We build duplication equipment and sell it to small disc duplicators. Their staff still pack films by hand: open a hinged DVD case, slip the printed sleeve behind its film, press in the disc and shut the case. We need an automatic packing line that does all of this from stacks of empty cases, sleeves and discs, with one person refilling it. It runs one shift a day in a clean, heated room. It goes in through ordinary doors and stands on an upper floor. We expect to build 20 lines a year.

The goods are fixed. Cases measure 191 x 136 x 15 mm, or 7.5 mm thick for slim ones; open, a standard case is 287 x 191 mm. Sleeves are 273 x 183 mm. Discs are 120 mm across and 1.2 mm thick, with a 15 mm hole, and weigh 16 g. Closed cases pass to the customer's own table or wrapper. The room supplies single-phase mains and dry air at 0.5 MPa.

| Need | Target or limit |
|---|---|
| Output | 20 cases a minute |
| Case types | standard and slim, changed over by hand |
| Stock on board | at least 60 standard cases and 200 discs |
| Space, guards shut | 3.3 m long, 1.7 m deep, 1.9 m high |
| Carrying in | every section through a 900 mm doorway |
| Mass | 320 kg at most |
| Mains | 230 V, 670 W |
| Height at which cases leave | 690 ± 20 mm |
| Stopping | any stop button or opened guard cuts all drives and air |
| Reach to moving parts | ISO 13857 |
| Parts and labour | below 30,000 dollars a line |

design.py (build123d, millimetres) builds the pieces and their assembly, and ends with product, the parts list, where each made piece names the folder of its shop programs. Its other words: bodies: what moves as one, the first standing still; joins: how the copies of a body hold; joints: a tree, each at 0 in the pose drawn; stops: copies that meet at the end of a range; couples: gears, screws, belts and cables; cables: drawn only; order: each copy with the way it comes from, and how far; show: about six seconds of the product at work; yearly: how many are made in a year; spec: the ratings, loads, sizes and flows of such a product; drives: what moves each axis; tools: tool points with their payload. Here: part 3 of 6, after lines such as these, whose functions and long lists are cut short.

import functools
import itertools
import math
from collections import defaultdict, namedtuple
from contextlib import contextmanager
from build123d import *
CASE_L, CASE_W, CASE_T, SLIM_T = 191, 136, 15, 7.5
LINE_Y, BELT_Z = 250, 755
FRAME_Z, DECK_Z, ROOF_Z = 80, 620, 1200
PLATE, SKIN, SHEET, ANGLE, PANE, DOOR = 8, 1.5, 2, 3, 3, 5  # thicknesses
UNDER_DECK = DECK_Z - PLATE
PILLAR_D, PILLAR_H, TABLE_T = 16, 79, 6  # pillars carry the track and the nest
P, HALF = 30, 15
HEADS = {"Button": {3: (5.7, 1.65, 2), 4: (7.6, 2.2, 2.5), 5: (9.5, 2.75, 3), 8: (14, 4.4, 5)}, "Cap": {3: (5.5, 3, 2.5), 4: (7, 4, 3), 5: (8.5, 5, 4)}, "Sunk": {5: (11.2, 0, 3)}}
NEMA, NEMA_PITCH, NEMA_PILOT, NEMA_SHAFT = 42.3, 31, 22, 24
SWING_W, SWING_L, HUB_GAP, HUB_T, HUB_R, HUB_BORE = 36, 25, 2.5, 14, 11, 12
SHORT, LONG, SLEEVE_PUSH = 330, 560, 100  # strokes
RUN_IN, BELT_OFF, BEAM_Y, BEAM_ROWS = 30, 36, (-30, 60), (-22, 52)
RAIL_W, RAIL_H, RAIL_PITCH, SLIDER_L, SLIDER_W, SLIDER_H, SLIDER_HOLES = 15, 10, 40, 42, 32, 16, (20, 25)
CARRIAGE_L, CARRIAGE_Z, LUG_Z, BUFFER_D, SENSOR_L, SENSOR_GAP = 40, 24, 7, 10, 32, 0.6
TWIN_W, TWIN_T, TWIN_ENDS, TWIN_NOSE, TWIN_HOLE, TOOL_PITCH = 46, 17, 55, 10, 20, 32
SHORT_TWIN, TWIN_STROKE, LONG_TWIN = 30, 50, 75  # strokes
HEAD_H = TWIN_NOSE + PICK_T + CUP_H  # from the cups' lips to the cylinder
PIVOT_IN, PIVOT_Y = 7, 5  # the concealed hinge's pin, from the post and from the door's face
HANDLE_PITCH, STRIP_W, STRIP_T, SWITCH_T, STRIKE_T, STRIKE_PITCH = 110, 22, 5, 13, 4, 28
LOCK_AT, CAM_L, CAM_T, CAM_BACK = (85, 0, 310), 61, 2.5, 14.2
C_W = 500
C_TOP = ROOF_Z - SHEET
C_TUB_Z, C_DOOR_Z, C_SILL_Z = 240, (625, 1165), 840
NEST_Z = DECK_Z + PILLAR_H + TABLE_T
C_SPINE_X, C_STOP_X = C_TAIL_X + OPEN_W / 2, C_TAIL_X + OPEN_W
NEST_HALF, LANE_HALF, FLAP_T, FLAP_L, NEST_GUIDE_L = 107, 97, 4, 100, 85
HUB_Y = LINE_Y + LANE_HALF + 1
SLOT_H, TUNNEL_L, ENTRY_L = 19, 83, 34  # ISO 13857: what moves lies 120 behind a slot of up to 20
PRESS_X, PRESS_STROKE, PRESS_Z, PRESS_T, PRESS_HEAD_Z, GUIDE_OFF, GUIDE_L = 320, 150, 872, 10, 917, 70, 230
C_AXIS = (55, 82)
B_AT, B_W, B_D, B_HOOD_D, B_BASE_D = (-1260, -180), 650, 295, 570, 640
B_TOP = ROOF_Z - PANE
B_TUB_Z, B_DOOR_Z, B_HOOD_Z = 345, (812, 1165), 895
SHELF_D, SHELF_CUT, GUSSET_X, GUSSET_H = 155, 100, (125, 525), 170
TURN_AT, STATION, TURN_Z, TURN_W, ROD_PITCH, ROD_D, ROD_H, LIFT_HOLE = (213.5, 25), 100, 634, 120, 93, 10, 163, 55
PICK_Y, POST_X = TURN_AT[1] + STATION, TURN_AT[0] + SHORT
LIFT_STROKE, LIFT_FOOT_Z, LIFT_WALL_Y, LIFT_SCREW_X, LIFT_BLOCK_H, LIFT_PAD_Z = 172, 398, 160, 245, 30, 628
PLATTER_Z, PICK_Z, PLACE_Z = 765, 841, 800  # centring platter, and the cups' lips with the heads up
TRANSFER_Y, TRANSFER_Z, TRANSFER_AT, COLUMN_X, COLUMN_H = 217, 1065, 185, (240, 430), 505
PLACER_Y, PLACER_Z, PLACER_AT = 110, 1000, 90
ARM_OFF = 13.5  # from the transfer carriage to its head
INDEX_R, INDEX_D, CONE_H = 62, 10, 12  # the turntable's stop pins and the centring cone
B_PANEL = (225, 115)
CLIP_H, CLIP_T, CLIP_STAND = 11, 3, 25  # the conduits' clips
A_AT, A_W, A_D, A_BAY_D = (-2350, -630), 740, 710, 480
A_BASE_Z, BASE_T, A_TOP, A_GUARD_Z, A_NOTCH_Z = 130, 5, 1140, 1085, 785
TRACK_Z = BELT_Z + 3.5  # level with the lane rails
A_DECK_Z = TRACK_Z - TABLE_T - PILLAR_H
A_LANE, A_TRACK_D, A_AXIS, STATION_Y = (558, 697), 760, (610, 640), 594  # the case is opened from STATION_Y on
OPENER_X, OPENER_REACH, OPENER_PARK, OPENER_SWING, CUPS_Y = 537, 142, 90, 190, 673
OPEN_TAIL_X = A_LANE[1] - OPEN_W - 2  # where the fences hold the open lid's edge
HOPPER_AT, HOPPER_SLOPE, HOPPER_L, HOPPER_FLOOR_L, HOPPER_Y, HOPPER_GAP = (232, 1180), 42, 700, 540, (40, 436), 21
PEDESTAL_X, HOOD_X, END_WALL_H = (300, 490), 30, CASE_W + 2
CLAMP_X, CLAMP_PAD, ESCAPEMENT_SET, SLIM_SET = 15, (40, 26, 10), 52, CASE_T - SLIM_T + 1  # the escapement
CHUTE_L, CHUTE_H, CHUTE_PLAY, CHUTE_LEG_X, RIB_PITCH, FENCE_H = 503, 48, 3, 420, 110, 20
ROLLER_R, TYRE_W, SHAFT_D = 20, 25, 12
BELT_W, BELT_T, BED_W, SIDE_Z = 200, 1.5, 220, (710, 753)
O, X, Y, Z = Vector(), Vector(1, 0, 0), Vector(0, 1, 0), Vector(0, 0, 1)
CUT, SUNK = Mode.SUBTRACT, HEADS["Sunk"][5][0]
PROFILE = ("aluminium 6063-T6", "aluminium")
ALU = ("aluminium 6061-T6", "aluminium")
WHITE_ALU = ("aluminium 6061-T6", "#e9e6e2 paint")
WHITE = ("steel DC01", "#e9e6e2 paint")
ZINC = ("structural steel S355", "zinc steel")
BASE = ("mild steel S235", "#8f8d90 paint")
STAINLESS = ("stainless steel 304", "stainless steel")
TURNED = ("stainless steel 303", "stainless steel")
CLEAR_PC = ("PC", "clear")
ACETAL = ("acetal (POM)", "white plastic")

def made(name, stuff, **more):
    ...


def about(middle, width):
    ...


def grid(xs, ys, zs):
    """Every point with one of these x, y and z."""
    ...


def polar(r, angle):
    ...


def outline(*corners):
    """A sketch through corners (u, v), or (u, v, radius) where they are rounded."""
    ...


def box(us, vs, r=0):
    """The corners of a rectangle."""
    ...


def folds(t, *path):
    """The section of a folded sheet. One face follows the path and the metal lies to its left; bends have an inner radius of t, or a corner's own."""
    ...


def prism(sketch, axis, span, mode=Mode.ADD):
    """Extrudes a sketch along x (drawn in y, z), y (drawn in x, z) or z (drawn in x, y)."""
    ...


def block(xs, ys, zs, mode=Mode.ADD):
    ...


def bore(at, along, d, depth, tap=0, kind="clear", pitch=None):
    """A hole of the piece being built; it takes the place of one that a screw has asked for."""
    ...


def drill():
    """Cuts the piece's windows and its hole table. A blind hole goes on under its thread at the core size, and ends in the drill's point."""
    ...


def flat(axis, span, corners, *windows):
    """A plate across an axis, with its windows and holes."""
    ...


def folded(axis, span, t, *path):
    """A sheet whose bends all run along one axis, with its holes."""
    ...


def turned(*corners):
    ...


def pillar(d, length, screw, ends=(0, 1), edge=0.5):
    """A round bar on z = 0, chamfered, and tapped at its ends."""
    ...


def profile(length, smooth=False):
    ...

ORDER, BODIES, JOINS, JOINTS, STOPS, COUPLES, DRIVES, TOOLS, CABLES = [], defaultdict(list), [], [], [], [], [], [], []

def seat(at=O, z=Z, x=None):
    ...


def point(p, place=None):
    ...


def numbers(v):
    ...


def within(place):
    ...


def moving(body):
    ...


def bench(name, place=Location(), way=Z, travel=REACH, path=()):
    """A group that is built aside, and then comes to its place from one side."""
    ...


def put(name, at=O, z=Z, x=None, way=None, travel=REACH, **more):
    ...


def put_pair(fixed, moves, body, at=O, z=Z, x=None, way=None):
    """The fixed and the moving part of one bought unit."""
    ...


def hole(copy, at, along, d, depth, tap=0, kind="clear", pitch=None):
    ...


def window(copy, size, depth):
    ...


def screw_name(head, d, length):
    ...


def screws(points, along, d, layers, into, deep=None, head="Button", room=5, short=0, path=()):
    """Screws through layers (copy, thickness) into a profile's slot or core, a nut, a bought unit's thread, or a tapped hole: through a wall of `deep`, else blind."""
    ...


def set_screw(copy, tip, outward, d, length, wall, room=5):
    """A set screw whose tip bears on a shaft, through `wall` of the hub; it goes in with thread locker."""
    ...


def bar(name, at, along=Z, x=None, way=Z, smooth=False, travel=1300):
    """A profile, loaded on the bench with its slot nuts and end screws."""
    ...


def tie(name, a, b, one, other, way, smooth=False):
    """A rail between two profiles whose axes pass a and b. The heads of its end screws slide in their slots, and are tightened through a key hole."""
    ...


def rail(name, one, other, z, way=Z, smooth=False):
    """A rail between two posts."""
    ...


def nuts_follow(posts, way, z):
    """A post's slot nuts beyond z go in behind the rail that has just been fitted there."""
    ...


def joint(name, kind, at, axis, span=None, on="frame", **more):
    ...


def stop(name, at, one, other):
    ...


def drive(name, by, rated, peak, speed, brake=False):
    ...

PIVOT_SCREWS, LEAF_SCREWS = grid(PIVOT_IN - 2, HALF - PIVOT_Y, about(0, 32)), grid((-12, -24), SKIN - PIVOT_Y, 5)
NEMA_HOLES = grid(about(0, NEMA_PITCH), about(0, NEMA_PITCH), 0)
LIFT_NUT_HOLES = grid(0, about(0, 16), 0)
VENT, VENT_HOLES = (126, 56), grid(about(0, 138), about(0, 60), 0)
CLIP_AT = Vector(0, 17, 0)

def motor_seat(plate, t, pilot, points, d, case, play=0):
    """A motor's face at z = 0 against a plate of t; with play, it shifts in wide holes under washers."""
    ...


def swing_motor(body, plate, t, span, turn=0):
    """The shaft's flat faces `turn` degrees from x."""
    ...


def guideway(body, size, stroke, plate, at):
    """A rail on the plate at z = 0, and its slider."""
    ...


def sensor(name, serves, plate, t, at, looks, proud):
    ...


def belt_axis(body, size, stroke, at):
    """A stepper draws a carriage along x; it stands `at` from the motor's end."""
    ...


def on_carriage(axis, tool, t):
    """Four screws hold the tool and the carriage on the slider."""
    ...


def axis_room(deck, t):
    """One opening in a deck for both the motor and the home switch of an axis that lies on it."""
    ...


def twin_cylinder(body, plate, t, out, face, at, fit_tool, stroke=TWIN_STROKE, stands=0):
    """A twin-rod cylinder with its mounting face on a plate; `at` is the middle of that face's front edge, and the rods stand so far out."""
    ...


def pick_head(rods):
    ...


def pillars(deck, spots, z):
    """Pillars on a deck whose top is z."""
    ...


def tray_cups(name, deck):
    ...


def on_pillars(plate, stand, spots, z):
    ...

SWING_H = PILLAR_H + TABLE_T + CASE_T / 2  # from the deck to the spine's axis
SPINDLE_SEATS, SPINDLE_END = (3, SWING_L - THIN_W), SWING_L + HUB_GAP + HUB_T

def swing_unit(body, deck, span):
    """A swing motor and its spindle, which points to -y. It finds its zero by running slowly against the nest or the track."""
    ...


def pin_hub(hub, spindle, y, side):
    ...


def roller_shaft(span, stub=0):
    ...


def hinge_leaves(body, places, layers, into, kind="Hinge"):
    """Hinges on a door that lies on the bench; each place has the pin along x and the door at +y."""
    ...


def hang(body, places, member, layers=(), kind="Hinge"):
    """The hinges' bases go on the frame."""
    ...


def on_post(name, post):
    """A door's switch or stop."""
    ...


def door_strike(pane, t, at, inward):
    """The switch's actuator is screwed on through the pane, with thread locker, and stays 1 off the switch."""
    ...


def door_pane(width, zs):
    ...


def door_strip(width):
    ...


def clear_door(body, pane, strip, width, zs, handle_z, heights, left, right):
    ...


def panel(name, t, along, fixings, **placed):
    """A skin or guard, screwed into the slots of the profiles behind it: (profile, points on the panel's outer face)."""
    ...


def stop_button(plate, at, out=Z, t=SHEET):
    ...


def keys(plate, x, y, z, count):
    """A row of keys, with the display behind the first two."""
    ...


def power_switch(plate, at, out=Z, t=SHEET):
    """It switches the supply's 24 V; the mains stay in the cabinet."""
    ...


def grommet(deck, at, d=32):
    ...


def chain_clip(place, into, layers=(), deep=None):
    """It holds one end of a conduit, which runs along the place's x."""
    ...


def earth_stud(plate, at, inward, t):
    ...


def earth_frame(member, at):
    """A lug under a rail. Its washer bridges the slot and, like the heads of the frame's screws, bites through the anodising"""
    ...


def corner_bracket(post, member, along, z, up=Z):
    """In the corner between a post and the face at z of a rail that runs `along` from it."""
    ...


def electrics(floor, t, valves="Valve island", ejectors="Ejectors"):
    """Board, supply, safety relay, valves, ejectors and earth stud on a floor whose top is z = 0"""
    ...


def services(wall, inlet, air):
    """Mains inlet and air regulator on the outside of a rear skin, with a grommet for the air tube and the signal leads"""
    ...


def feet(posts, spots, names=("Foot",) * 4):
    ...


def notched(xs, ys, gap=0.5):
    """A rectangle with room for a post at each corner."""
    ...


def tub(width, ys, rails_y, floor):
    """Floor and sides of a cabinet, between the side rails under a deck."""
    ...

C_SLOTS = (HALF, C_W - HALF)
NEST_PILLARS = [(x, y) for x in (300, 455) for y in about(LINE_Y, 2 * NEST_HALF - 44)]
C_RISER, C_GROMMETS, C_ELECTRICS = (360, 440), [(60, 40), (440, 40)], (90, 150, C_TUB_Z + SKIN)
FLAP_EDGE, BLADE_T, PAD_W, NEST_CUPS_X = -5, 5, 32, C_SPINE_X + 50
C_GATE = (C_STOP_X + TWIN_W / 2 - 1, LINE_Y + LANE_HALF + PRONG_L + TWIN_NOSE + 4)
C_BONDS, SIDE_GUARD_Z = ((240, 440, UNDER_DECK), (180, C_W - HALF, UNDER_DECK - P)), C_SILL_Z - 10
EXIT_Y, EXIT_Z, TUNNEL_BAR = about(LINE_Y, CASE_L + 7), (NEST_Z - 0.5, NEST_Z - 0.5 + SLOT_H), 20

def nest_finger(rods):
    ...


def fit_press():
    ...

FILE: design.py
def fit_closer_deck():
    deck = put("Closer deck")
    grommet(deck, (*C_RISER, DECK_Z))
    earth_stud(deck, C_BONDS[0], -Z, PLATE)
    for spot in C_GROMMETS:
        grommet(deck, (*spot, DECK_Z), 17)
    with bench("discharge axis", Pos(*C_AXIS, DECK_Z + PLATE)):
        axis = belt_axis("discharge", "Short", SHORT, 0)
        axis_room(deck, PLATE)
    screws(grid([C_AXIS[0] + x for x in (70, 350)], [C_AXIS[1] + y for y in BEAM_ROWS], DECK_Z + PLATE), -Z, 5, [(axis[0], PLATE)], deck, PLATE)
    with within(Pos(C_SPINE_X, HUB_Y + SPINDLE_END, DECK_Z + SWING_H)):
        spindle = swing_unit("lid folder", deck, (-180, 0))
    with moving("lid folder"), within(Pos(C_SPINE_X, 0, DECK_Z + SWING_H)):
        with bench("flap", way=-Y, travel=30):
            hub, flap = put("Flap hub"), put("Flap", way=-Z)
            screws(grid((-36, -16), HUB_Y + HUB_T / 2, -CASE_T / 2 - FLAP_T), Z, 4, [(flap, FLAP_T)], hub)
        pin_hub(hub, spindle, HUB_Y, Z)
    with within(seat((NEST_CUPS_X, LINE_Y, DECK_Z), x=-X)):
        tray_cups("nest cups", deck)
    stand = pillars(deck, NEST_PILLARS, DECK_Z)
    with bench("nest", travel=100):
        nest = put("Nest")
        for side in (1, -1):
            start = Vector(C_SPINE_X + 95 - NEST_GUIDE_L / 2 * side, LINE_Y - side * (LANE_HALF + 5), NEST_Z)
            guide = put("Nest guide", start, x=X * side, travel=20)
            screws([start + X * side * x - Z * TABLE_T for x in about(NEST_GUIDE_L / 2, 50)], Z, 3, [(nest, TABLE_T)], guide, 4)
        sensor("Case sensor", "closer stop", nest, TABLE_T, (C_STOP_X - 22, LINE_Y + 60, NEST_Z), Z, -0.5)
        twin_cylinder("closer stop", nest, TABLE_T, -Y, Z, (*C_GATE, NEST_Z), nest_finger, SHORT_TWIN)
    on_pillars(nest, stand, NEST_PILLARS, NEST_Z)
    with moving("discharge"):
        blade = put("Discharge blade", X * (C_AXIS[0] + RUN_IN))
        on_carriage(axis, blade, BLADE_T)
    TOOLS.append({"on": blade, "at": numbers(point((C_AXIS[0] + RUN_IN + 37, LINE_Y, NEST_Z + 8))), "payload_kg": 0.1})
    return deck


def fit_closer():
    corners = [(x, y) for y in C_SLOTS for x in C_SLOTS]
    posts = [bar("Closer post", (x, y, FRAME_Z), x=way) for (x, y), way in zip(corners, (X, Y, -Y, -X))]
    front_left, front_right, rear_left, rear_right = posts
    sides = [(front_left, front_right), (rear_left, rear_right), (front_left, rear_left), (front_right, rear_right)]
    front, rear, left, right = [rail("Closer rail", *pair, UNDER_DECK - HALF, -Z) for pair in sides]
    nuts_follow(posts, -Z, UNDER_DECK)
    with bench("closer cabinet", way=-Z, travel=600):
        cabinet = put("Closer tub")
        with within(Pos(C_ELECTRICS)):
            electrics(cabinet, SKIN, "Small valve island", "Ejector")
    for member, x, way in ((left, P + SKIN, -X), (right, C_W - P - SKIN, X)):
        screws(grid(x, (190, 400), UNDER_DECK - HALF), way, 5, [(cabinet, SKIN)], member)
    earth_frame(rear, C_BONDS[1])
    sills = [rail("Closer rail", *pair, FRAME_Z + HALF + 5, -Z) for pair in sides]
    for pair, sill, along in zip(sides, sills, (X, X, Y, Y)):
        for post, way in zip(pair, (along, -along)):
            corner_bracket(post, sill, way, FRAME_Z + P + 5)
    feet(posts, corners)
    with bench("closer deck", travel=700):
        deck = fit_closer_deck()
    for member, x in zip((left, right), C_SLOTS):
        screws(grid(x, (115, 400), DECK_Z), -Z, 5, [(deck, PLATE)], member)
    rail("Closer rail", front_right, rear_right, C_SILL_Z)
    tops = [rail("Closer rail", *pair, C_TOP - HALF) for pair in sides]
    with bench("press", path=(Z * -10, Y * -600)):
        bridge = fit_press()
    for member, y in zip(tops, C_SLOTS):
        screws(grid(about(PRESS_X, 100), y, C_TOP - P - PLATE), Z, 5, [(bridge, PLATE)], member)
    pivots = grid(C_W - P - PIVOT_IN, PIVOT_Y, (300, 520))
    with moving("cabinet door"), bench("cabinet door leaf", way=-Y):
        door = put("Cabinet door")
        hole(door, LOCK_AT, Y, 22.3, SKIN)
        lock = put_pair("Lock", "Lock spindle", "cabinet lock", LOCK_AT, -Y)
        put("Panel nut", Vector(LOCK_AT) + Y * SKIN, Y, travel=30)
        earth_stud(door, (C_W - 60, 12, C_TUB_Z + SKIN), Z, SKIN)
        for pin in pivots:
            leaf = put_pair("Pivot leaf", "Pivot base", "frame", pin, way=Y)[0]
            screws([pin + p - Y * SKIN for p in LEAF_SCREWS], Y, 3, [(door, SKIN)], leaf, 5)
    screws([pin + p for pin in pivots for p in PIVOT_SCREWS], X, 5, [(None, 2)], front_right)
    joint("cabinet door", "hinge", pivots[0], Z, (0, 105), after={"cabinet lock": -90})
    with moving("cabinet lock"), within(seat(LOCK_AT, -Y)):
        put("Lock cam", path=(Z * -3, X * 18, Z * -20))
        screws([Z * (-CAM_BACK - CAM_T)], Z, 4, [(None, CAM_T)], lock[1], 7)
        joint("cabinet lock", "hinge", O, Z, (-90, 0), "cabinet door", holds_by=list(lock))
    with bench("closer back", way=Y):
        back = put("Closer back")
        services(back, (130, C_W + SKIN, 330), (380, C_W + SKIN, 400))
    for post, x in zip((rear_left, rear_right), C_SLOTS):
        screws(grid(x, C_W + SKIN, (C_TUB_Z + 25, UNDER_DECK - 60)), -Y, 5, [(back, SKIN)], post)
    clear_door("closer door", "Closer door", "Closer door strip", C_W, C_DOOR_Z, 885, (705, 1075), front_left, front_right)
    panel("Exit ledge", SHEET, -X, [(right, grid(C_W + SHEET, (80, 420), UNDER_DECK - HALF))])
    panel("Closer rear guard", PANE, -Y, [(post, grid(x, C_W + PANE, (DECK_Z + 40, C_TOP - 60))) for post, x in zip((rear_left, rear_right), C_SLOTS)])
    on_side = lambda pair, x, *zs: [(post, grid(x, y, zs)) for post, y in zip(pair, C_SLOTS)]
    panel("Entry sill", PANE, X, on_side(sides[2], -PANE, DECK_Z + 20, SIDE_Z[0] - 25))
    panel("Closer side guard", PANE, -X, on_side(sides[3], C_W + PANE, C_SILL_Z + 35, C_TOP - 60), at=X * C_W)
    with bench("exit tunnel", way=X):
        guard, x = put("Exit guard"), C_W + PANE
        middles = (EXIT_Y[0] - TUNNEL_BAR / 2, EXIT_Y[1] + TUNNEL_BAR / 2)
        walls = [put("Tunnel wall", (x, y, EXIT_Z[0]), way=X, travel=30) for y in middles]
        for wall, y in zip(walls, middles):
            screws([(C_W, y, sum(EXIT_Z) / 2)], X, 4, [(guard, PANE)], wall)
        for z, face, way in ((EXIT_Z[0] - PANE, EXIT_Z[0] - PANE, Z), (EXIT_Z[1], EXIT_Z[1] + PANE, -Z)):
            plate = put("Tunnel plate", (x, 0, z), way=-way, travel=30)
            for wall, y in zip(walls, middles):
                screws(grid((x + 22, x + TUNNEL_L - 10), y, face), way, 4, [(plate, PANE)], wall, SLOT_H, short=SLOT_H / 2 + 1)
    for post, points in on_side(sides[3], C_W + PANE, DECK_Z + 60, SIDE_GUARD_Z - 25):
        screws(points, -X, 5, [(guard, PANE)], post)
    with bench("closer roof"):
        roof = put("Closer roof")
        power_switch(roof, (55, 64, ROOF_Z))
        keys(roof, 113, 50, ROOF_Z, 2)
        stop_button(roof, (440, 62, ROOF_Z))
    for member, points in zip(tops, [grid((110, 390), y, ROOF_Z) for y in C_SLOTS] + [grid(x, (100, 400), ROOF_Z) for x in C_SLOTS]):
        screws(points, -Z, 5, [(roof, SHEET)], member)
    return left, on_side(sides[2], -PANE, SIDE_Z[0] + 25, C_SILL_Z + 35, C_TOP - 60)


# ---------------------------------------------------------------- Disc module

B_SLOTS, B_MID_Y = (HALF, B_W - HALF), B_D - HALF
B_BASE_Z = FRAME_Z + HALF + 5
B_RISERS, B_ELECTRICS = ((65, 170), (335, 200), (560, 215)), (280, 25, B_TUB_Z + SKIN)
LIFT_LOW = LIFT_FOOT_Z + SLIDER_L / 2
LIFT_ROD_L = LIFT_PAD_Z - TABLE_T - LIFT_LOW - LIFT_BLOCK_H / 2
STEM_Z = (DECK_Z + TABLE_T, PLATTER_Z - 12)
PLACER_X = B_W - P - PLATE  # the beam's face
HINGE_X, HOOD_SWITCH_Z, SKIRT_L = (70, B_W - 70), 1000, B_HOOD_D - B_D - 8
B_BONDS, PLACER_CHAIN = ((480, 235, UNDER_DECK), (440, B_MID_Y, UNDER_DECK - P)), (B_W - P - CLIP_H, 860)
# The conduits' axes in their clips on the transfer beam and, from the middle of its carriage, on each arm
BEAM_CLIP = Vector(380, TRANSFER_Y - CLIP_STAND - CLIP_H, TRANSFER_Z + BEAM_ROWS[1] + CLIP_AT.Y)
TRANSFER_CLIP = Vector(-12, TRANSFER_Y - CARRIAGE_Z - SHEET - CLIP_H, 1016)
PLACER_KNEE_Z = PLACER_Z - 35
PLACER_CLIP = Vector(551, 0, PLACER_KNEE_Z + ANGLE + CLIP_H)


@made("Disc front post", PROFILE)
def make_disc_front_post():
    return profile(B_TOP - FRAME_Z, smooth=True)


@made("Disc rear post", PROFILE)
def make_disc_rear_post():
    return profile(B_TOP - B_BASE_Z - HALF)


@made("Stub post", PROFILE)
def make_stub_post():
    return profile(B_BASE_Z + HALF - FRAME_Z + 10)


@made("Disc long rail", PROFILE)
def make_disc_long_rail():
    return profile(B_W - 2 * P)


@made("Disc front rail", PROFILE)
def make_disc_front_rail():
    return profile(B_W - 2 * P, smooth=True)


@made("Disc base rail", PROFILE)
def make_disc_base_rail():
    return profile(B_BASE_D - 2 * P)


@made("Disc side rail", PROFILE)
def make_disc_side_rail():
    return profile(B_D - 2 * P)


@made("Hood rail", PROFILE)
def make_hood_rail():
    return profile(B_HOOD_D - B_D - P)


@made("Hood post", PROFILE)
def make_hood_post():
    return profile(B_TOP - B_HOOD_Z)


@made("Column", PROFILE)
def make_column():
    return profile(COLUMN_H)


@made("Disc deck", WHITE_ALU)
def make_disc_deck():
    """It runs out to the front as the shelf under the turntable."""
    corners = notched((0, B_W), (0, B_D))
    return flat("z", (UNDER_DECK, DECK_Z), [(P + 0.5, -15, 3), (20 + SHELF_CUT, -SHELF_D, 5), (B_W - 20 - SHELF_CUT, -SHELF_D, 5), (B_W - P - 0.5, -15, 3), *corners[2:]])


@made("Disc tub", WHITE)
def make_disc_tub():
    return tub(B_W, (2 * SKIN + 1, B_D - 1), (B_MID_Y,), B_TUB_Z)


@made("Apron", WHITE)
def make_apron():
    return folded("x", (P + 1, B_W - P - 1), SKIN, (0, UNDER_DECK - 0.5), (0, B_TUB_Z - SKIN), (28, B_TUB_Z - SKIN))


@made("Apron bar", ALU)
def make_apron_bar():
    return flat("z", (B_TUB_Z + SKIN, B_TUB_Z + SKIN + 10), box((60, B_W - 60), (SKIN, 25), 1))


@made("Gusset", WHITE)
def make_gusset():
    """Its flanges lie on the apron at y = 0 and under the shelf at z = 0."""
    reach, bend, lip = SHELF_D - 30, 2 * SHEET, 26
    with BuildPart() as gusset:
        prism(outline((-bend, -GUSSET_H), (-bend, -bend), (-reach, -bend), (-reach, -14), (-14, -GUSSET_H)), "x", (0, SHEET))
        prism(folds(SHEET, (lip, 0), (0, 0), (0, -10)), "y", (-reach, -bend - 2))
        prism(folds(SHEET, (lip, 0), (0, 0), (0, -10)), "z", (-GUSSET_H, -bend - 2))
        drill()
    return gusset.part


@made("Disc back", WHITE)
def make_disc_back():
    return flat("y", (B_D, B_D + SKIN), box((3, B_W - 3), (B_TUB_Z, DECK_Z), 2))


def disc_guard(*windows):
    return flat("x", (0, PANE), box((P - 6, B_D - 2), (UNDER_DECK - P + 3, B_TOP - 2), 3), *windows)


@made("Disc left guard", CLEAR_PC)
def make_disc_left_guard():
    return disc_guard()


@made("Disc right guard", CLEAR_PC)
def make_disc_right_guard():
    return disc_guard(box(about(PLACER_Y - RUN_IN, 56), about(PLACER_Z - BELT_OFF, 56), 5))


@made("Motor cover", WHITE)
def make_motor_cover():
    x, z = B_W + PANE, PLACER_Z
    return folded("y", (45, 165), SKIN, (x, z + 34), (x, z + 4), (x + 22, z + 4), (x + 22, z - 76), (x + 2, z - 76))


@made("Disc roof pane", CLEAR_PC)
def make_disc_roof_pane():
    (w, d), e = B_PANEL, 4
    return flat("z", (B_TOP, ROOF_Z), [(w + 1, e, 3), (B_W - e, e, 8), (B_W - e, B_D - 1, 3), (e, B_D - 1, 3), (e, d + 1, 3), (w + 1, d + 1, 4)])


@made("Control plate", WHITE)
def make_control_plate():
    return flat("z", (B_TOP, B_TOP + SHEET), [(3, 3, 8), *box((3, B_PANEL[0]), (3, B_PANEL[1]), 2)[1:]])


@made("Control box", WHITE)
def make_control_box():
    return folded("x", (P + 2, B_PANEL[0]), SHEET, (P, B_TOP - 4), (P, B_TOP - 104), (B_PANEL[1], B_TOP - 104))


@made("Disc door", CLEAR_PC)
def make_disc_door():
    return door_pane(B_W, B_DOOR_Z)


@made("Disc door strip", ALU)
def make_disc_door_strip():
    return door_strip(B_W)


@made("Shelf guard", CLEAR_PC)
def make_shelf_guard():
    return flat("y", (-DOOR, 0), box((408, B_W - 8), (DECK_Z, B_DOOR_Z[0] - 3), 3))


@made("Hood roof pane", CLEAR_PC)
def make_hood_roof_pane():
    return flat("z", (B_TOP, ROOF_Z), box((4, B_W - 4), (B_D + 1, B_HOOD_D - 4), 3))


@made("Hood side pane", CLEAR_PC)
def make_hood_side_pane():
    return flat("x", (0, PANE), box((B_D + 3, B_HOOD_D - 3), (B_HOOD_Z, B_TOP - 2), 3))


@made("Hood rear pane", CLEAR_PC)
def make_hood_rear_pane():
    return flat("y", (B_HOOD_D, B_HOOD_D + PANE), box((3, B_W - 3), (B_HOOD_Z, B_TOP - 2), 3))


@made("Hood skirt", WHITE)
def make_hood_skirt():
    """It shields the opening where the cases leave."""
    return folded("y", about(0, SKIRT_L), SHEET, (0, B_HOOD_Z + 30), (0, B_HOOD_Z + 2), (55, B_HOOD_Z - 45), (55, B_HOOD_Z - 65))


@made("Turntable", ALU)
def make_turntable():
    for y in about(0, 2 * STATION):
        bore((0, y, 0), Z, LIFT_HOLE, TABLE_T)
    return flat("z", (0, TABLE_T), box(about(0, TURN_W), about(0, 2 * STATION + ROD_PITCH + 20), 5))


@made("Stack rod", TURNED)
def make_stack_rod():
    return pillar(ROD_D, ROD_H, 5, (0,), 1.5)


@made("Turntable hub", ALU)
def make_turntable_hub():
    high = TURN_Z - DECK_Z - 2
    bore(O, Z, 8, high, kind="reamed")
    return turned((0, 0), (14.5, 0), (15, 0.5), (15, high - 0.5), (14.5, high), (0, high))

@made("Index pin", TURNED)
def make_index_pin():
    """The turntable's motor holds its pin against one of the deck's two, which takes up the gearbox's play"""
    bore(O, Z, 5, INDEX_D, INDEX_D, "tapped")
    return pillar(INDEX_D, INDEX_D, 5, ())


@made("Slide ring", ACETAL)
def make_slide_ring():
    """It carries the turntable and its stacks"""
    return flat_ring(40, 55, TURN_Z - DECK_Z)


def flat_ring(inner, outer, high):
    return turned((inner, 0), (outer, 0), (outer, high - 0.5), (outer - 0.5, high), (inner, high))


@made("Lift wall", ALU)
def make_lift_wall():
    return flat("y", (LIFT_WALL_Y, LIFT_WALL_Y + PLATE), box((TURN_AT[0] - 25, LIFT_SCREW_X + 30), (LIFT_FOOT_Z - PLATE - 3, UNDER_DECK)))


@made("Lift foot", ALU)
def make_lift_foot():
    return flat("z", (LIFT_FOOT_Z - PLATE, LIFT_FOOT_Z), box((TURN_AT[0] - 25, LIFT_SCREW_X + 30), (PICK_Y - 26, LIFT_WALL_Y)))


@made("Lift block", ALU)
def make_lift_block():
    bore((LIFT_SCREW_X, PICK_Y, LIFT_LOW - LIFT_BLOCK_H / 2), Z, 10.5, LIFT_BLOCK_H)
    return flat("z", about(LIFT_LOW, LIFT_BLOCK_H), box((TURN_AT[0] - 18, LIFT_SCREW_X + 13), (LIFT_WALL_Y - SLIDER_H - 36, LIFT_WALL_Y - SLIDER_H), 2))


@made("Lift rod", TURNED)
def make_lift_rod():
    return pillar(SHAFT_D, LIFT_ROD_L, 5)


@made("Round pad", ALU)
def make_round_pad():
    """The lift's pad, and the foot of the centring post."""
    return turned((0, 0), (24, 0), (24, TABLE_T - 1), (23, TABLE_T), (0, TABLE_T))


@made("Centring stem", TURNED)
def make_centring_stem():
    return pillar(SHAFT_D, STEM_Z[1] - STEM_Z[0], 5)


@made("Centring cone", ACETAL)
def make_centring_cone():
    """The cone catches the disc's 15 mm hole up to 5 off centre, and the platter bears on its clamping area."""
    bore(Z * -12, Z, 5, 14, 11, "blind")
    return turned((0, -12), (26, -12), (26, 0), (7.4, 0), (7.4, 2), (2, CONE_H), (0, CONE_H))


@made("Transfer arm", WHITE)
def make_transfer_arm():
    """A channel round the pick cylinder, whose front flange covers it; its rear flange carries the conduit's clip."""
    web, front, back = ARM_OFF + TWIN_T / 2 + SHEET, PICK_Y - 33, TRANSFER_Y - CARRIAGE_Z
    low, cover, tab, top = PICK_Z + HEAD_H - 4, 990, TRANSFER_CLIP.Z + 6, TRANSFER_Z + 20
    with BuildPart() as arm:
        prism(folds(SHEET, (-20, front), (web, front), (web, back), (-20, back)), "z", (low, top))
        prism(outline((front, cover), (front + 12, cover), (back - 30, top), (front, top)), "x", (-20, web), CUT)
        prism(outline((back, tab), (back - 12, tab), (PICK_Y + 27, 950), (PICK_Y + 27, low), (back, low)), "x", (-20, web), CUT)
        drill()
    return arm.part


@made("Placer arm", ZINC)
def make_placer_arm():
    face, top = POST_X + TWIN_T / 2 + ANGLE, PLACER_X - CARRIAGE_Z
    return folded("y", about(0, CARRIAGE_L), ANGLE, (face, PLACE_Z + HEAD_H + 5), (face, PLACER_KNEE_Z), (top, PLACER_KNEE_Z), (top, PLACER_Z + 20))


def fit_lift(deck):
    """It raises the stack to the lowered pick head, until the vacuum switch finds the top disc"""
    x = TURN_AT[0]
    hole(deck, (x, PICK_Y, DECK_Z), -Z, SHAFT_D + 2, PLATE)
    with bench("stack lift unit", way=-Z):
        wall = put("Lift wall", way=Y)
        with within(Plane((x, LIFT_WALL_Y, LIFT_LOW), x_dir=Z, z_dir=-Y).location):
            slider = guideway("stack lift", "Lift", LIFT_STROKE, wall, 0)
        with bench("lift drive", way=-Y, travel=100):
            base = put("Lift foot")
            with within(Pos(LIFT_SCREW_X, PICK_Y, LIFT_FOOT_Z - PLATE)):
                motor, screw = put_pair("Lift motor", "Lift screw", "stack lift motor", way=-Z)
                motor_seat(base, PLATE, NEMA_PILOT, NEMA_HOLES, 3, motor)
                joint("stack lift motor", "hinge", O, Z)
            sensor("Home sensor", "stack lift", base, PLATE, (x - 11, PICK_Y - 10, LIFT_FOOT_Z), Z, (SLIDER_L - LIFT_BLOCK_H) / 2 - SENSOR_GAP)
            with moving("stack lift"):
                low, high = about(LIFT_LOW, LIFT_BLOCK_H)
                with bench("lift carriage", travel=250):
                    carriage = put("Lift block")
                    lift_nut = put("Lift nut", (LIFT_SCREW_X, PICK_Y, low), way=-Z)
                    screws([p + Vector(LIFT_SCREW_X, PICK_Y, low - 3.5) for p in LIFT_NUT_HOLES], Z, 3, [(None, 3.5)], carriage)
                    rod = put("Lift rod", (x, PICK_Y, high))
                    screws([(x, PICK_Y, low)], Z, 5, [(carriage, LIFT_BLOCK_H)], rod, 11)
        screws(grid((x - 13, LIFT_SCREW_X + 20), LIFT_WALL_Y + PLATE, LIFT_FOOT_Z - PLATE / 2), -Y, 4, [(wall, PLATE)], base)
        with moving("stack lift"):
            screws(grid(about(x, SLIDER_HOLES[1]), LIFT_WALL_Y - SLIDER_H - 36, about(LIFT_LOW, SLIDER_HOLES[0])), Y, 3, [(carriage, 36)], slider, 4.5, "Cap")
    screws(grid((x - 16, LIFT_SCREW_X + 20), LIFT_WALL_Y + PLATE / 2, DECK_Z), -Z, 4, [(deck, PLATE)], wall)
    with moving("stack lift"):
        pad = put("Round pad", (x, PICK_Y, LIFT_PAD_Z - TABLE_T))
        screws([(x, PICK_Y, LIFT_PAD_Z)], -Z, 5, [(pad, TABLE_T)], rod, 11)
    COUPLES.append({"follows": "stack lift motor", "drive": "stack lift", "ratio": -180, "between": [screw, lift_nut], "unit": True})
    stop("stack lift", 0, slider, base)
    stop("stack lift", LIFT_STROKE, slider, deck)
    drive("stack lift", (motor, screw), 150, 200, 20)
    TOOLS.append({"on": pad, "at": numbers(point((x, PICK_Y, LIFT_PAD_Z))), "payload_kg": 2})


def fit_turntable(deck):
    with within(Pos(*TURN_AT, UNDER_DECK)):
        swing_motor("turntable", deck, PLATE, (0, 180))
    with within(Pos(*TURN_AT, DECK_Z)):
        high = TURN_Z - DECK_Z
        sensor("Home sensor", "turntable", deck, PLATE, (-ROD_PITCH / 2, STATION + ROD_PITCH / 2, 0), Z, high - HEADS["Button"][5][1] - 1)  # it sees a rod's screw
        aside = 90 + 2 * math.degrees(math.asin(INDEX_D / 2 / INDEX_R))
        ends = [put("Index pin", polar(INDEX_R, angle), travel=20) for angle in (-aside, aside)]
        for pin, angle in zip(ends, (-aside, aside)):
            screws([(*polar(INDEX_R, angle), -PLATE)], Z, 5, [(deck, PLATE)], pin, INDEX_D)
        with moving("turntable"):
            hub = put("Turntable hub", Z * 2, travel=30)
            set_screw(hub, (3, 0, 7), X, 4, 10, 12)
        screws(grid(0, about(0, 95), -PLATE), Z, 4, [(deck, PLATE)], put("Slide ring", travel=30), high)
        with moving("turntable"):
            with bench("turntable with rods", Pos(0, 0, high)):
                table, dog = put("Turntable"), put("Index pin", Y * -INDEX_R, -Z, travel=20)
                screws([(0, -INDEX_R, TABLE_T)], -Z, 5, [(table, TABLE_T)], dog, INDEX_D, "Sunk")
                for spot in [p + Y * y for y in about(0, 2 * STATION) for p in grid(about(0, ROD_PITCH), about(0, ROD_PITCH), 0)]:
                    screws([spot], Z, 5, [(table, TABLE_T)], put("Stack rod", spot + Z * TABLE_T, travel=20), 11)
            screws(grid(0, about(0, 20), high + TABLE_T), -Z, 4, [(table, TABLE_T)], hub, high - 2)
    for pin, angle in zip(ends, (0, 180)):
        stop("turntable", angle, dog, pin)


def fit_disc_deck():
    deck = put("Disc deck")
    for spot in B_RISERS:
        grommet(deck, (*spot, DECK_Z))
    earth_stud(deck, B_BONDS[0], -Z, PLATE)
    fit_lift(deck)
    fit_turntable(deck)
    base, stem = put("Round pad", (POST_X, PICK_Y, DECK_Z)), put("Centring stem", (POST_X, PICK_Y, STEM_Z[0]))
    screws([(POST_X, PICK_Y, UNDER_DECK)], Z, 5, [(deck, PLATE), (base, TABLE_T)], stem, 11.5)
    put(screw_name("Set", 5, 20), (POST_X, PICK_Y, STEM_Z[1] + 9), travel=30)  # a stud, with thread locker
    put("Centring cone", (POST_X, PICK_Y, PLATTER_Z), travel=30)
    columns = [bar("Column", (x, TRANSFER_Y + PLATE + HALF, DECK_Z)) for x in COLUMN_X]
    for column, x in zip(columns, COLUMN_X):
        screws([(x, TRANSFER_Y + PLATE + HALF, UNDER_DECK)], Z, 8, [(deck, PLATE)], column)
    return deck, columns


def fit_hood(top):
    front, rear, z = B_D + HALF, B_HOOD_D - HALF, B_TOP - HALF
    posts = [bar("Hood post", (x, rear, B_HOOD_Z), x=way) for x, way in zip(B_SLOTS, (-Y, -X))]
    back = rail("Disc long rail", *posts, z)
    sides = [tie("Hood rail", Vector(x, rear, z), Vector(x, B_D - HALF, z), post, None, Z) for x, post in zip(B_SLOTS, posts)]
    ridge = tie("Disc long rail", Vector(B_SLOTS[0], front, z), Vector(B_SLOTS[1], front, z), *sides, -Y)
    wall = panel("Hood rear pane", PANE, -Y, [(post, grid(x, B_HOOD_D + PANE, (B_HOOD_Z + 25, B_TOP - 60))) for post, x in zip(posts, B_SLOTS)])
    handle = put("Hood handle", (B_W / 2, B_HOOD_D + PANE, B_HOOD_Z + 25), Y, X)
    screws(grid(about(B_W / 2, HANDLE_PITCH), B_HOOD_D, B_HOOD_Z + 25), Y, 5, [(wall, PANE)], handle, 10)
    panes = [panel("Hood side pane", PANE, way, [(post, grid(x, rear, (B_HOOD_Z + 50, B_TOP - 60))), (side, grid(x, front + 40, z))], at=X * min(x, B_W))
             for post, side, x, way in zip(posts, sides, (-PANE, B_W + PANE), (X, -X))]
    door_strike(panes[0], PANE, (0, B_D + 9, HOOD_SWITCH_Z), X)
    middle = B_HOOD_D - SKIRT_L / 2
    skirt = put("Hood skirt", (B_W + PANE, middle, 0), way=X)
    screws(grid(B_W, about(middle, 160), B_HOOD_Z + 18), X, 4, [(panes[1], PANE), (skirt, SHEET)], "nut")
    roof = panel("Hood roof pane", PANE, -Z, [(back, grid(HINGE_X, rear, ROOF_Z))])
    hinge_leaves("hood", top, [(roof, PANE)], ridge, "Hood hinge")
    return ridge


def fit_disc_module():
    corners = [(x, y) for y in (HALF, B_BASE_D - HALF) for x in B_SLOTS]
    fronts = [bar("Disc front post", (*spot, FRAME_Z), x=way, smooth=True) for spot, way in zip(corners, (X, Y))]
    stubs = [bar("Stub post", (*spot, FRAME_Z), x=way) for spot, way in zip(corners[2:], (-Y, -X))]
    sill = [rail("Disc long rail", *pair, B_BASE_Z, -Z) for pair in (fronts, stubs)][0]
    bases = [rail("Disc base rail", *pair, B_BASE_Z, -Z) for pair in zip(fronts, stubs)]
    feet(fronts + stubs, corners)
    rears = [bar("Disc rear post", (x, B_MID_Y, B_BASE_Z + HALF), x=way) for x, way in zip(B_SLOTS, (-Y, -X))]
    for post, base, x in zip(rears, bases, B_SLOTS):
        screws([(x, B_MID_Y, B_BASE_Z - HALF)], Z, 8, [(base, P)], post)
    for post, behind, base, inward in zip(fronts, rears, bases, (X, -X)):
        for pair, way in (((post, sill), inward), ((post, base), Y), ((behind, base), Y)):
            corner_bracket(*pair, way, B_BASE_Z + HALF)
    sides = [rail("Disc side rail", *pair, UNDER_DECK - HALF) for pair in zip(fronts, rears)]
    rear = rail("Disc long rail", *rears, UNDER_DECK - HALF)
    nuts_follow(rears, Z, UNDER_DECK)
    with bench("disc cabinet", way=-Y):
        cabinet = put("Disc tub")
        with within(Pos(B_ELECTRICS)):
            electrics(cabinet, SKIN)
    with within(seat((B_W - P, 175, 440), X, Y)):
        window(cabinet, VENT, SKIN)
        put("Vent grille", travel=20)
        screws([p + Z * 3 for p in VENT_HOLES], -Z, 3, [(None, 3), (cabinet, SKIN)], "nut")
    for member, x, way in zip(sides, (P + SKIN, B_W - P - SKIN), (-X, X)):
        screws(grid(x, (70, 220), UNDER_DECK - HALF), way, 5, [(cabinet, SKIN)], member)
    earth_frame(rear, B_BONDS[1])
    edge, apron = put("Apron bar", travel=30), put("Apron", way=-Y)
    screws(grid(about(B_W / 2, 400), 17, B_TUB_Z - SKIN), Z, 4, [(apron, SKIN), (cabinet, SKIN)], edge, 10)
    screws(grid((80, B_W / 2, B_W - 80), 0, B_TUB_Z + SKIN + 5), Y, 4, [(apron, SKIN)], edge)
    with bench("disc deck", travel=900):
        deck, columns = fit_disc_deck()
    for member, points in zip((*sides, rear), [grid(x, (60, 235), DECK_Z) for x in B_SLOTS] + [grid(B_W / 2, B_MID_Y, DECK_Z)]):
        screws(points, -Z, 5, [(deck, PLATE)], member)
    for x in GUSSET_X:
        with within(Pos(x - 13, 0, UNDER_DECK)):
            gusset = put("Gusset", way=-Y)
            screws(grid(16, (-105, -35), PLATE), -Z, 4, [(deck, PLATE), (gusset, SHEET)], "nut")
            screws(grid(16, -SHEET, (-40, 20 - GUSSET_H)), Y, 4, [(gusset, SHEET), (apron, SKIN)], "nut")

    carrier = rail("Disc side rail", fronts[1], rears[1], PLACER_Z - BEAM_ROWS[0])
    with bench("placer axis", path=(X * -60, Z * 500)):
        with within(Plane((PLACER_X, PLACER_Y - RUN_IN, PLACER_Z), x_dir=Y, z_dir=-X).location):
            axis = belt_axis("disc placer", "Short", SHORT, PLACER_AT)
        with moving("disc placer"), within(Pos(0, PLACER_Y + PLACER_AT, 0)):
            arm = put("Placer arm", way=-X)
            on_carriage(axis, arm, ANGLE)
            twin_cylinder("place head", arm, ANGLE, -Z, -X, (POST_X + TWIN_T / 2, 0, PLACE_Z + HEAD_H), pick_head)
            chain_clip(seat(PLACER_CLIP - Z * CLIP_H, Z, -Y), "nut", [(arm, ANGLE)])
    screws(grid(PLACER_X, (95, 150, 250), PLACER_Z - BEAM_ROWS[0]), X, 5, [(axis[0], PLATE)], carrier)
    chain_clip(seat((B_W - P, B_MID_Y, PLACER_CHAIN[1]), -X, -Y), rears[1])
    with bench("transfer axis", path=(Y * -15, Z * 500)):
        start = TURN_AT[0] - ARM_OFF
        with within(Plane((start - RUN_IN, TRANSFER_Y, TRANSFER_Z), x_dir=X, z_dir=-Y).location):
            axis = belt_axis("disc transfer", "Short", SHORT, TRANSFER_AT)
        with moving("disc transfer"), within(Pos(start + TRANSFER_AT, 0, 0)):
            with bench("transfer arm with its clip", way=-Y):
                arm = put("Transfer arm")
                chain_clip(seat(TRANSFER_CLIP + Y * CLIP_H, -Y, X), "nut", [(arm, SHEET)])
            on_carriage(axis, arm, SHEET)
            twin_cylinder("pick head", arm, SHEET, -Z, -X, (ARM_OFF + TWIN_T / 2, PICK_Y, PICK_Z + HEAD_H), pick_head, LONG_TWIN)
        place = seat(BEAM_CLIP + Y * CLIP_H, -Y, -X)
        put("Clip spacer", point(CLIP_AT - Z * CLIP_STAND, place), -Y, travel=30)
        chain_clip(place, axis[0], [(None, CLIP_STAND)], PLATE)
    for column, x in zip(columns, COLUMN_X):
        screws(grid(x, TRANSFER_Y, [TRANSFER_Z + row for row in BEAM_ROWS]), Y, 5, [(axis[0], PLATE)], column)

    z = B_TOP - HALF
    front, back = rail("Disc front rail", *fronts, z, smooth=True), rail("Disc long rail", *rears, z)
    left, right = [rail("Disc side rail", *pair, z) for pair in zip(fronts, rears)]
    with bench("control box", path=(Y * 20, Z * 300)):
        case = put("Control box")
        power_switch(case, (85, P, B_TOP - 80), -Y)
    screws(grid((50, B_PANEL[0] - 15), P + SHEET, z), -Y, 5, [(case, SHEET)], front)
    with bench("control plate"):
        plate = put("Control plate")
        keys(plate, 53, 50, B_TOP + SHEET, 3)
        stop_button(plate, (192, 62, B_TOP + SHEET))
    for member, points in ((front, grid((50, B_PANEL[0] - 15), HALF, B_TOP + SHEET)), (left, grid(HALF, B_PANEL[1] - 15, B_TOP + SHEET))):
        screws(points, -Z, 5, [(plate, SHEET)], member)
    roof = panel("Disc roof pane", PANE, -Z, [(front, grid((B_PANEL[0] + 25, B_W - 50), HALF, ROOF_Z))])
    with bench("disc back", way=Y):
        wall = put("Disc back")
        services(wall, (130, B_D + SKIN, 430), (520, B_D + SKIN, 470))
    for post, x in zip(rears, B_SLOTS):
        screws(grid(x, B_D + SKIN, (B_TUB_Z + 25, UNDER_DECK - 60)), -Y, 5, [(wall, SKIN)], post)
    for name, x, way, post, low, high in zip(("Disc left guard", "Disc right guard"), (-PANE, B_W + PANE), (X, -X), rears, sides, (left, right)):
        guard = panel(name, PANE, way, [(post, grid(x, B_MID_Y, (DECK_Z + 40, B_TOP - 60))), (low, grid(x, 55, UNDER_DECK - HALF)), (high, grid(x, 55, z))], at=X * min(x, B_W))
    screws(grid(B_W + PANE + SKIN, (60, 150), PLACER_Z - BEAM_ROWS[0]), -X, 5, [(put("Motor cover", way=X), SKIN), (guard, PANE)], carrier)
    panel("Shelf guard", DOOR, Y, [(fronts[1], grid(B_SLOTS[1], -DOOR, (DECK_Z + 25, B_DOOR_Z[0] - 30)))], travel=20)
    clear_door("disc door", "Disc door", "Disc door strip", B_W, B_DOOR_Z, 985, (895, 1095), *fronts)
    with within(seat((HALF, B_D, HOOD_SWITCH_Z), Y, -Z)):
        on_post("Door switch", rears[0])
    top = [Pos(x, B_D, ROOF_Z) for x in HINGE_X]
    with moving("hood"), bench("hood"):
        ridge = fit_hood(top)
    hang("hood", top, back, [(roof, PANE)], "Hood hinge")  # the hinges hold the hood on either side of its dead centre
    stop("hood", 0, ridge, back)
    return rears


# ---------------------------------------------------------------- Case feeder

A_SLOTS, A_ROWS = (SKIN + HALF, A_W - SKIN - HALF), (SKIN + HALF, A_BAY_D - SKIN - HALF, A_D - SKIN - HALF)
A_RAIL_Z = A_TOP - SHEET
HOPPER = Pos(HOPPER_AT[0], 0, HOPPER_AT[1]) * Rot(0, -HOPPER_SLOPE, 0)  # x runs up the hopper's floor
CHUTE = Pos(A_LANE[0], 0, TRACK_Z) * Rot(0, 90 - HOPPER_SLOPE, 0)  # x runs down the chute, to its foot
CHUTE_MOUTH = point((-HOPPER_GAP - 0.5, 0, -8), CHUTE.inverse() * HOPPER)
FEED_ROLLER, FEED_TYRES, FEED_MOTOR_Z = (-HOPPER_GAP + ANGLE + 1 - ROLLER_R, 70), (100, 176, 300, 376), A_TOP + 27
HOPPER_MID, LANE_PITCH = sum(HOPPER_Y) / 2, (HOPPER_Y[1] - HOPPER_Y[0] + PLATE) / 2
LANES_Y, CHUTE_Y = about(HOPPER_MID, LANE_PITCH), (HOPPER_Y[0] - CHUTE_PLAY, HOPPER_Y[1] + CHUTE_PLAY)
TRACK_PILLARS, REST_PILLARS = [*[(x, y) for x in (570, 685) for y in (90, 400)], (570, 670), (685, 580)], [(445, 612), (445, 670), (535, 670)]
A_RISERS, TRACK_RISER, A_ELECTRICS = ((460, 500), (110, 340)), (690, 500), (200, 330, A_BASE_Z)
A_BONDS, MOTOR_LEAD_AT = ((300, 560, A_DECK_Z - PLATE), (330, A_ROWS[2], A_DECK_Z - PLATE - P)), (90, A_BAY_D, 1099)
BLADE_X, BLADE_FACE, PUSHER_HOME, CUPS_X = A_AXIS[0] + 23, -15, A_AXIS[1] - RUN_IN - LONG, OPENER_X + OPENER_REACH
OPENER_Y, OPENER_Z = STATION_Y - 1 - HUB_T, A_DECK_Z + SWING_H
FENCE_AT = Vector(OPEN_TAIL_X - TWIN_STROKE - PLATE - TWIN_NOSE, CUPS_Y, TRACK_Z + 5)  # the squaring cylinder


def on_hopper(u, w):
    p = point((u, 0, w), HOPPER)
    return p.X, p.Z


HOOD_FOOT, HOOD_PEAK = Vector(HOOD_X, 0, A_TOP), point((-45, 0, END_WALL_H + 12), HOPPER)


@made("Feeder post", PROFILE)
def make_feeder_post():
    return profile(A_RAIL_Z - A_BASE_Z)


@made("Feeder rear post", PROFILE)
def make_feeder_rear_post():
    return profile(A_GUARD_Z - A_BASE_Z)


@made("Feeder long rail", PROFILE)
def make_feeder_long_rail():
    return profile(A_SLOTS[1] - A_SLOTS[0] - P)


@made("Feeder side rail", PROFILE)
def make_feeder_side_rail():
    return profile(A_ROWS[1] - A_ROWS[0] - P)


@made("Feeder guard rail", PROFILE)
def make_feeder_guard_rail():
    return profile(A_ROWS[2] - A_ROWS[1] - P)


@made("Feeder base", BASE)
def make_feeder_base():
    return flat("z", (A_BASE_Z - BASE_T, A_BASE_Z), box((SKIN, A_W - SKIN), (SKIN, A_D - SKIN), 3))


@made("Feeder deck", ALU)
def make_feeder_deck():
    """It shuts in the electrics"""
    x0, x1, n = SKIN + 1, A_W - SKIN - 1, P - 0.5
    y0, y1 = about(A_ROWS[1], P + 1)
    corners = notched((x0, x1), (x0, A_D - x0), n - P)
    corners[4:4] = [(x1, y0), (x1 - n, y0), (x1 - n, y1), (x1, y1)]
    corners[14:14] = [(x0, y1), (x0 + n, y1), (x0 + n, y0), (x0, y0)]
    return flat("z", (A_DECK_Z - PLATE, A_DECK_Z), corners)


@made("Feeder front", WHITE)
def make_feeder_front():
    return flat("y", (0, SKIN), box((0, A_W), (A_BASE_Z, A_RAIL_Z), 2))


@made("Feeder side", WHITE)
def make_feeder_side():
    return flat("x", (0, SKIN), [(SKIN, A_BASE_Z), (A_D, A_BASE_Z, 2), (A_D, A_NOTCH_Z, 2), (A_BAY_D, A_NOTCH_Z, 2), (A_BAY_D, A_RAIL_Z), (SKIN, A_RAIL_Z)])


@made("Feeder back", WHITE)
def make_feeder_back():
    return flat("y", (A_D - SKIN, A_D), box((2, A_W - 2), (A_BASE_Z, A_DECK_Z), 2))


@made("Feeder bulkhead", WHITE)
def make_feeder_bulkhead():
    return flat("y", (A_BAY_D - SKIN, A_BAY_D), box((2, A_W - 2), (A_GUARD_Z + PANE + 1, A_RAIL_Z), 2))


@made("Feeder top", WHITE)
def make_feeder_top():
    """The cases drop through its slot, which is as wide as the chute; the escapement's gate and cylinders dip into the slot's ends."""
    steps = [(135, 135), (214, 135), (214, CHUTE_Y[1] - HOPPER_MID), (PEDESTAL_X[0] - 2, CHUTE_Y[1] - HOPPER_MID), (PEDESTAL_X[0] - 2, 35), (320, 35)]
    opening = [(x, HOPPER_MID - off, 2) for x, off in steps] + [(x, HOPPER_MID + off, 2) for x, off in steps[::-1]]
    return flat("z", (A_RAIL_Z, A_TOP), box((0, A_W), (0, A_BAY_D), 2), opening)


@made("Feeder lid", CLEAR_PC)
def make_feeder_lid():
    return flat("z", (A_GUARD_Z, A_GUARD_Z + PANE), box((4, A_W - 4), (A_BAY_D + 1, A_D - 4), 3))


@made("Feeder guard", CLEAR_PC)
def make_feeder_guard():
    return flat("x", (0, PANE), box((A_BAY_D + 1, A_D - 3), (A_NOTCH_Z + 1, A_GUARD_Z - 2), 3))


@made("Feeder rear guard", CLEAR_PC)
def make_feeder_rear_guard():
    """The track, the lid, as it is swung open, and the fences pass through its arch"""
    low, top, x0, x1, crown = A_DECK_Z + 2, A_GUARD_Z - 2, FENCE_AT.X + 4, A_W - P - 3, OPENER_Z + 178
    return flat("y", (A_D - SKIN, A_D - SKIN + PANE), [(4, low, 3), (x0, low, 3), (x0, crown, 150), (x1, crown, 130), (x1, A_NOTCH_Z + 5, 2), (A_W - 4, A_NOTCH_Z + 5, 3), (A_W - 4, top, 3), (4, top, 3)])


@made("Hopper floor", STAINLESS)
def make_hopper_floor():
    """The clamp's pads rise through its notches."""
    (y0, y1), edge = HOPPER_Y, -26
    with BuildPart() as floor:
        prism(folds(SHEET, (y1, edge), (y1, 0), (y0, 0), (y0, edge)), "x", (0, HOPPER_FLOOR_L))
        for y in LANES_Y:
            block((0, 2 * CLAMP_X), about(y, CLAMP_PAD[0] + 4), (-SHEET, 0), CUT)
        drill()
    return floor.part


@made("Hopper wall", STAINLESS)
def make_hopper_wall():
    return flat("y", (0, SHEET), box((0, HOPPER_L), (-30, 18), 4))


@made("Hopper divider", ALU)
def make_hopper_divider():
    return flat("y", about(HOPPER_MID, PLATE), box((0, HOPPER_FLOOR_L + 80), (0, 22), 2))


@made("Pedestal cheek", ("aluminium 6061-T6", "#a9a59c paint"))
def make_pedestal_cheek():
    under = lambda x: HOPPER_AT[1] + (x - HOPPER_AT[0]) * math.tan(math.radians(HOPPER_SLOPE)) - 5 / math.cos(math.radians(HOPPER_SLOPE))
    x0, x1 = PEDESTAL_X
    return flat("y", (0, PLATE), [(x0, A_TOP), (x1, A_TOP), (x1, under(x1), 1), (x0, under(x0))])


@made("Pedestal cover", ("steel DC01", "#a9a59c paint"))
def make_pedestal_cover():
    return flat("x", (PEDESTAL_X[1], PEDESTAL_X[1] + SKIN), box((HOPPER_Y[0] + 2.5, HOPPER_Y[1] - 2.5), (A_TOP, A_TOP + 258), 1))


@made("End wall", ALU)
def make_end_wall():
    """The first case of each lane leans on the tyres that stand through its windows, and stands on the gate."""
    (y0, y1), span = HOPPER_Y, about(FEED_ROLLER[1], 38)
    notch = lambda y, deep: [(y, span[0]), (y + deep, span[0], 2), (y + deep, span[1], 2), (y, span[1])]  # for the pulley and a bearing's flange
    arches = [corner for y in LANES_Y for corner in ((y - 7, 1), (y - 7, 6, 2), (y + 7, 6, 2), (y + 7, 1))]  # for the gate's stops
    return flat("x", (-HOPPER_GAP - PLATE, -HOPPER_GAP), [(y0, 1), *arches, (y1, 1), *notch(y1, -24), (y1, END_WALL_H), (y0, END_WALL_H), *notch(y0, 4)[::-1]], *[box(about(y, TYRE_W + 4), span, 2) for y in FEED_TYRES])


@made("Stack bar", ALU)
def make_stack_bar():
    """The clamp presses the second and third case of each lane up against it, and so holds the stack while the first falls"""
    return flat("z", (END_WALL_H, END_WALL_H + PLATE), box((-HOPPER_GAP - PLATE, 2 * CLAMP_X), HOPPER_Y, 1))


@made("Wall strip", STAINLESS)
def make_wall_strip():
    """It keeps the first case upright; below it the gap is wide enough for that case to fall freely"""
    return flat("x", (-HOPPER_GAP, -HOPPER_GAP + ANGLE), box((HOPPER_Y[0] + 10, HOPPER_Y[1] - 10), (END_WALL_H - 25, END_WALL_H - 1), 2))


@made("Hopper bracket", ZINC)
def make_hopper_bracket():
    """It holds a cylinder of the escapement, at x < 0, under a face at z = 0."""
    return folded("y", about(0, TWIN_W), ANGLE, (46, 0), (0, 0), (0, -ESCAPEMENT_SET - SHORT_TWIN - TWIN_ENDS + 12))


GATE_UNDER, GATE_REACH = TWIN_T / 2 + 5, ESCAPEMENT_SET - TWIN_NOSE - SHORT_TWIN + PLATE + HOPPER_GAP - 2


@made("Hopper gate", ZINC)
def make_hopper_gate():
    """It shuts the gap between the floor and the end wall"""
    return folded("x", about(0, LANE_PITCH + 50), ANGLE, (GATE_UNDER, -GATE_REACH), (GATE_UNDER, 0), (1 - TWIN_T / 2, 0))


@made("Clamp bar", ALU)
def make_clamp_bar():
    return flat("z", (-PLATE, 0), box(about(0, LANE_PITCH + CLAMP_PAD[0]), about(0, TWIN_T - 1), 2))


def hood_cheek():
    toe = HOPPER_AT[0] + (HOPPER_AT[1] - A_TOP) * math.tan(math.radians(HOPPER_SLOPE)) - 5 / math.cos(math.radians(HOPPER_SLOPE))
    return flat("y", (0, PLATE), [(HOOD_X, A_TOP), (toe, A_TOP), (*on_hopper(-5, END_WALL_H + 12), 3), (HOOD_PEAK.X, HOOD_PEAK.Z)])


@made("Hopper bearing cheek", ALU)
def make_hopper_bearing_cheek():
    return hood_cheek()


@made("Hopper motor cheek", ALU)
def make_hopper_motor_cheek():
    return hood_cheek()


@made("Roller cover", STAINLESS)
def make_roller_cover():
    return flat("z", (0, SKIN), box((2, (HOOD_PEAK - HOOD_FOOT).length), (HOPPER_Y[0] - PLATE, HOPPER_Y[1] + PLATE), 2))


@made("Feed shaft", TURNED)
def make_feed_shaft():
    return roller_shaft(HOPPER_Y[1] - HOPPER_Y[0])


def over_foot(high):
    """How far up the chute a wall of this height must end, to stay out of the track's lane."""
    return high * math.tan(math.radians(90 - HOPPER_SLOPE)) + 1


@made("Case chute", STAINLESS)
def make_case_chute():
    """Its walls keep the cases square down to the track, and its slope turns a case that rebounds back into the lane"""
    (y0, y1), relief = CHUTE_Y, 6
    with BuildPart() as chute:
        prism(folds(SKIN, (y1, CHUTE_H), (y1, 0), (y0, 0), (y0, CHUTE_H)), "x", (-CHUTE_L, -0.5))
        ends = outline((0, -SKIN), (0, CHUTE_H), (-over_foot(CHUTE_H), CHUTE_H), (-relief - 1, relief), (-relief - 1, -SKIN))
        level = -CHUTE_L + (CHUTE_H - relief) * math.tan(math.radians(HOPPER_SLOPE))
        tops = outline((-CHUTE_L, relief), (level, CHUTE_H), (-CHUTE_L, CHUTE_H))  # level under the feeder's top
        for y in CHUTE_Y:
            for corner in (ends, tops):
                prism(corner, "y", about(y, 4 * SKIN), CUT)
        drill()
    return chute.part


@made("Chute divider", ALU)
def make_chute_divider():
    """It reaches up to the gate, so that a case is in the chute's lane before it has left the hopper's"""
    top, high = CHUTE_MOUTH.X, CHUTE_H - 8
    return flat("y", about(HOPPER_MID, TABLE_T), [(-1, 0), (-over_foot(high), high, 2), (top, high, 2), (top, 0, 2)])


@made("Chute rib", ALU)
def make_chute_rib():
    """It carries the case on in the end wall's plane, so that it can't cock in the hopper's gap, and then lets it down on to the chute"""
    top, high = CHUTE_MOUTH.X, CHUTE_MOUTH.Z
    return flat("y", about(0, TABLE_T), [(top, high - 8, 1), (-CHUTE_L, 0), (top + 330, 0), (top + 330, 1), (top + 85, high, 100), (top + 8, high), (top, high - 2, 1)])


@made("Landing cover", STAINLESS)
def make_landing_cover():
    """It keeps a case that strikes the fence flat on the track; the sensors look through its holes"""
    x1, z = A_LANE[1], TRACK_Z + FENCE_H
    for y in LANES_Y:
        bore((CUPS_X, y, z), Z, 16, SKIN)
    return folded("y", CHUTE_Y, SKIN, (x1 - 72, z + 25), (x1 - 35, z), (x1 + PLATE, z))


def on_chute_wall(x):
    """The height of a leg's screw, well above the sliding cases."""
    slope = math.radians(90 - HOPPER_SLOPE)
    return TRACK_Z + (A_LANE[0] - x) * math.tan(slope) + (CHUTE_H - 10) / math.cos(slope)


@made("Chute leg", ZINC)
def make_chute_leg():
    return folded("x", about(0, 70), ANGLE, (0, on_chute_wall(CHUTE_LEG_X - 25) + 10), (0, A_DECK_Z), (34, A_DECK_Z))


TRACK_Y0, TRACK_SLOT = CHUTE_Y[0] - 4, about(BLADE_X - ANGLE / 2, ANGLE + 2)
BEVEL_TIP, BEVEL_ANGLE = Vector(TRACK_SLOT[1] - 0.3, CHUTE_Y[1] + 10, TRACK_Z - 2.6), 30
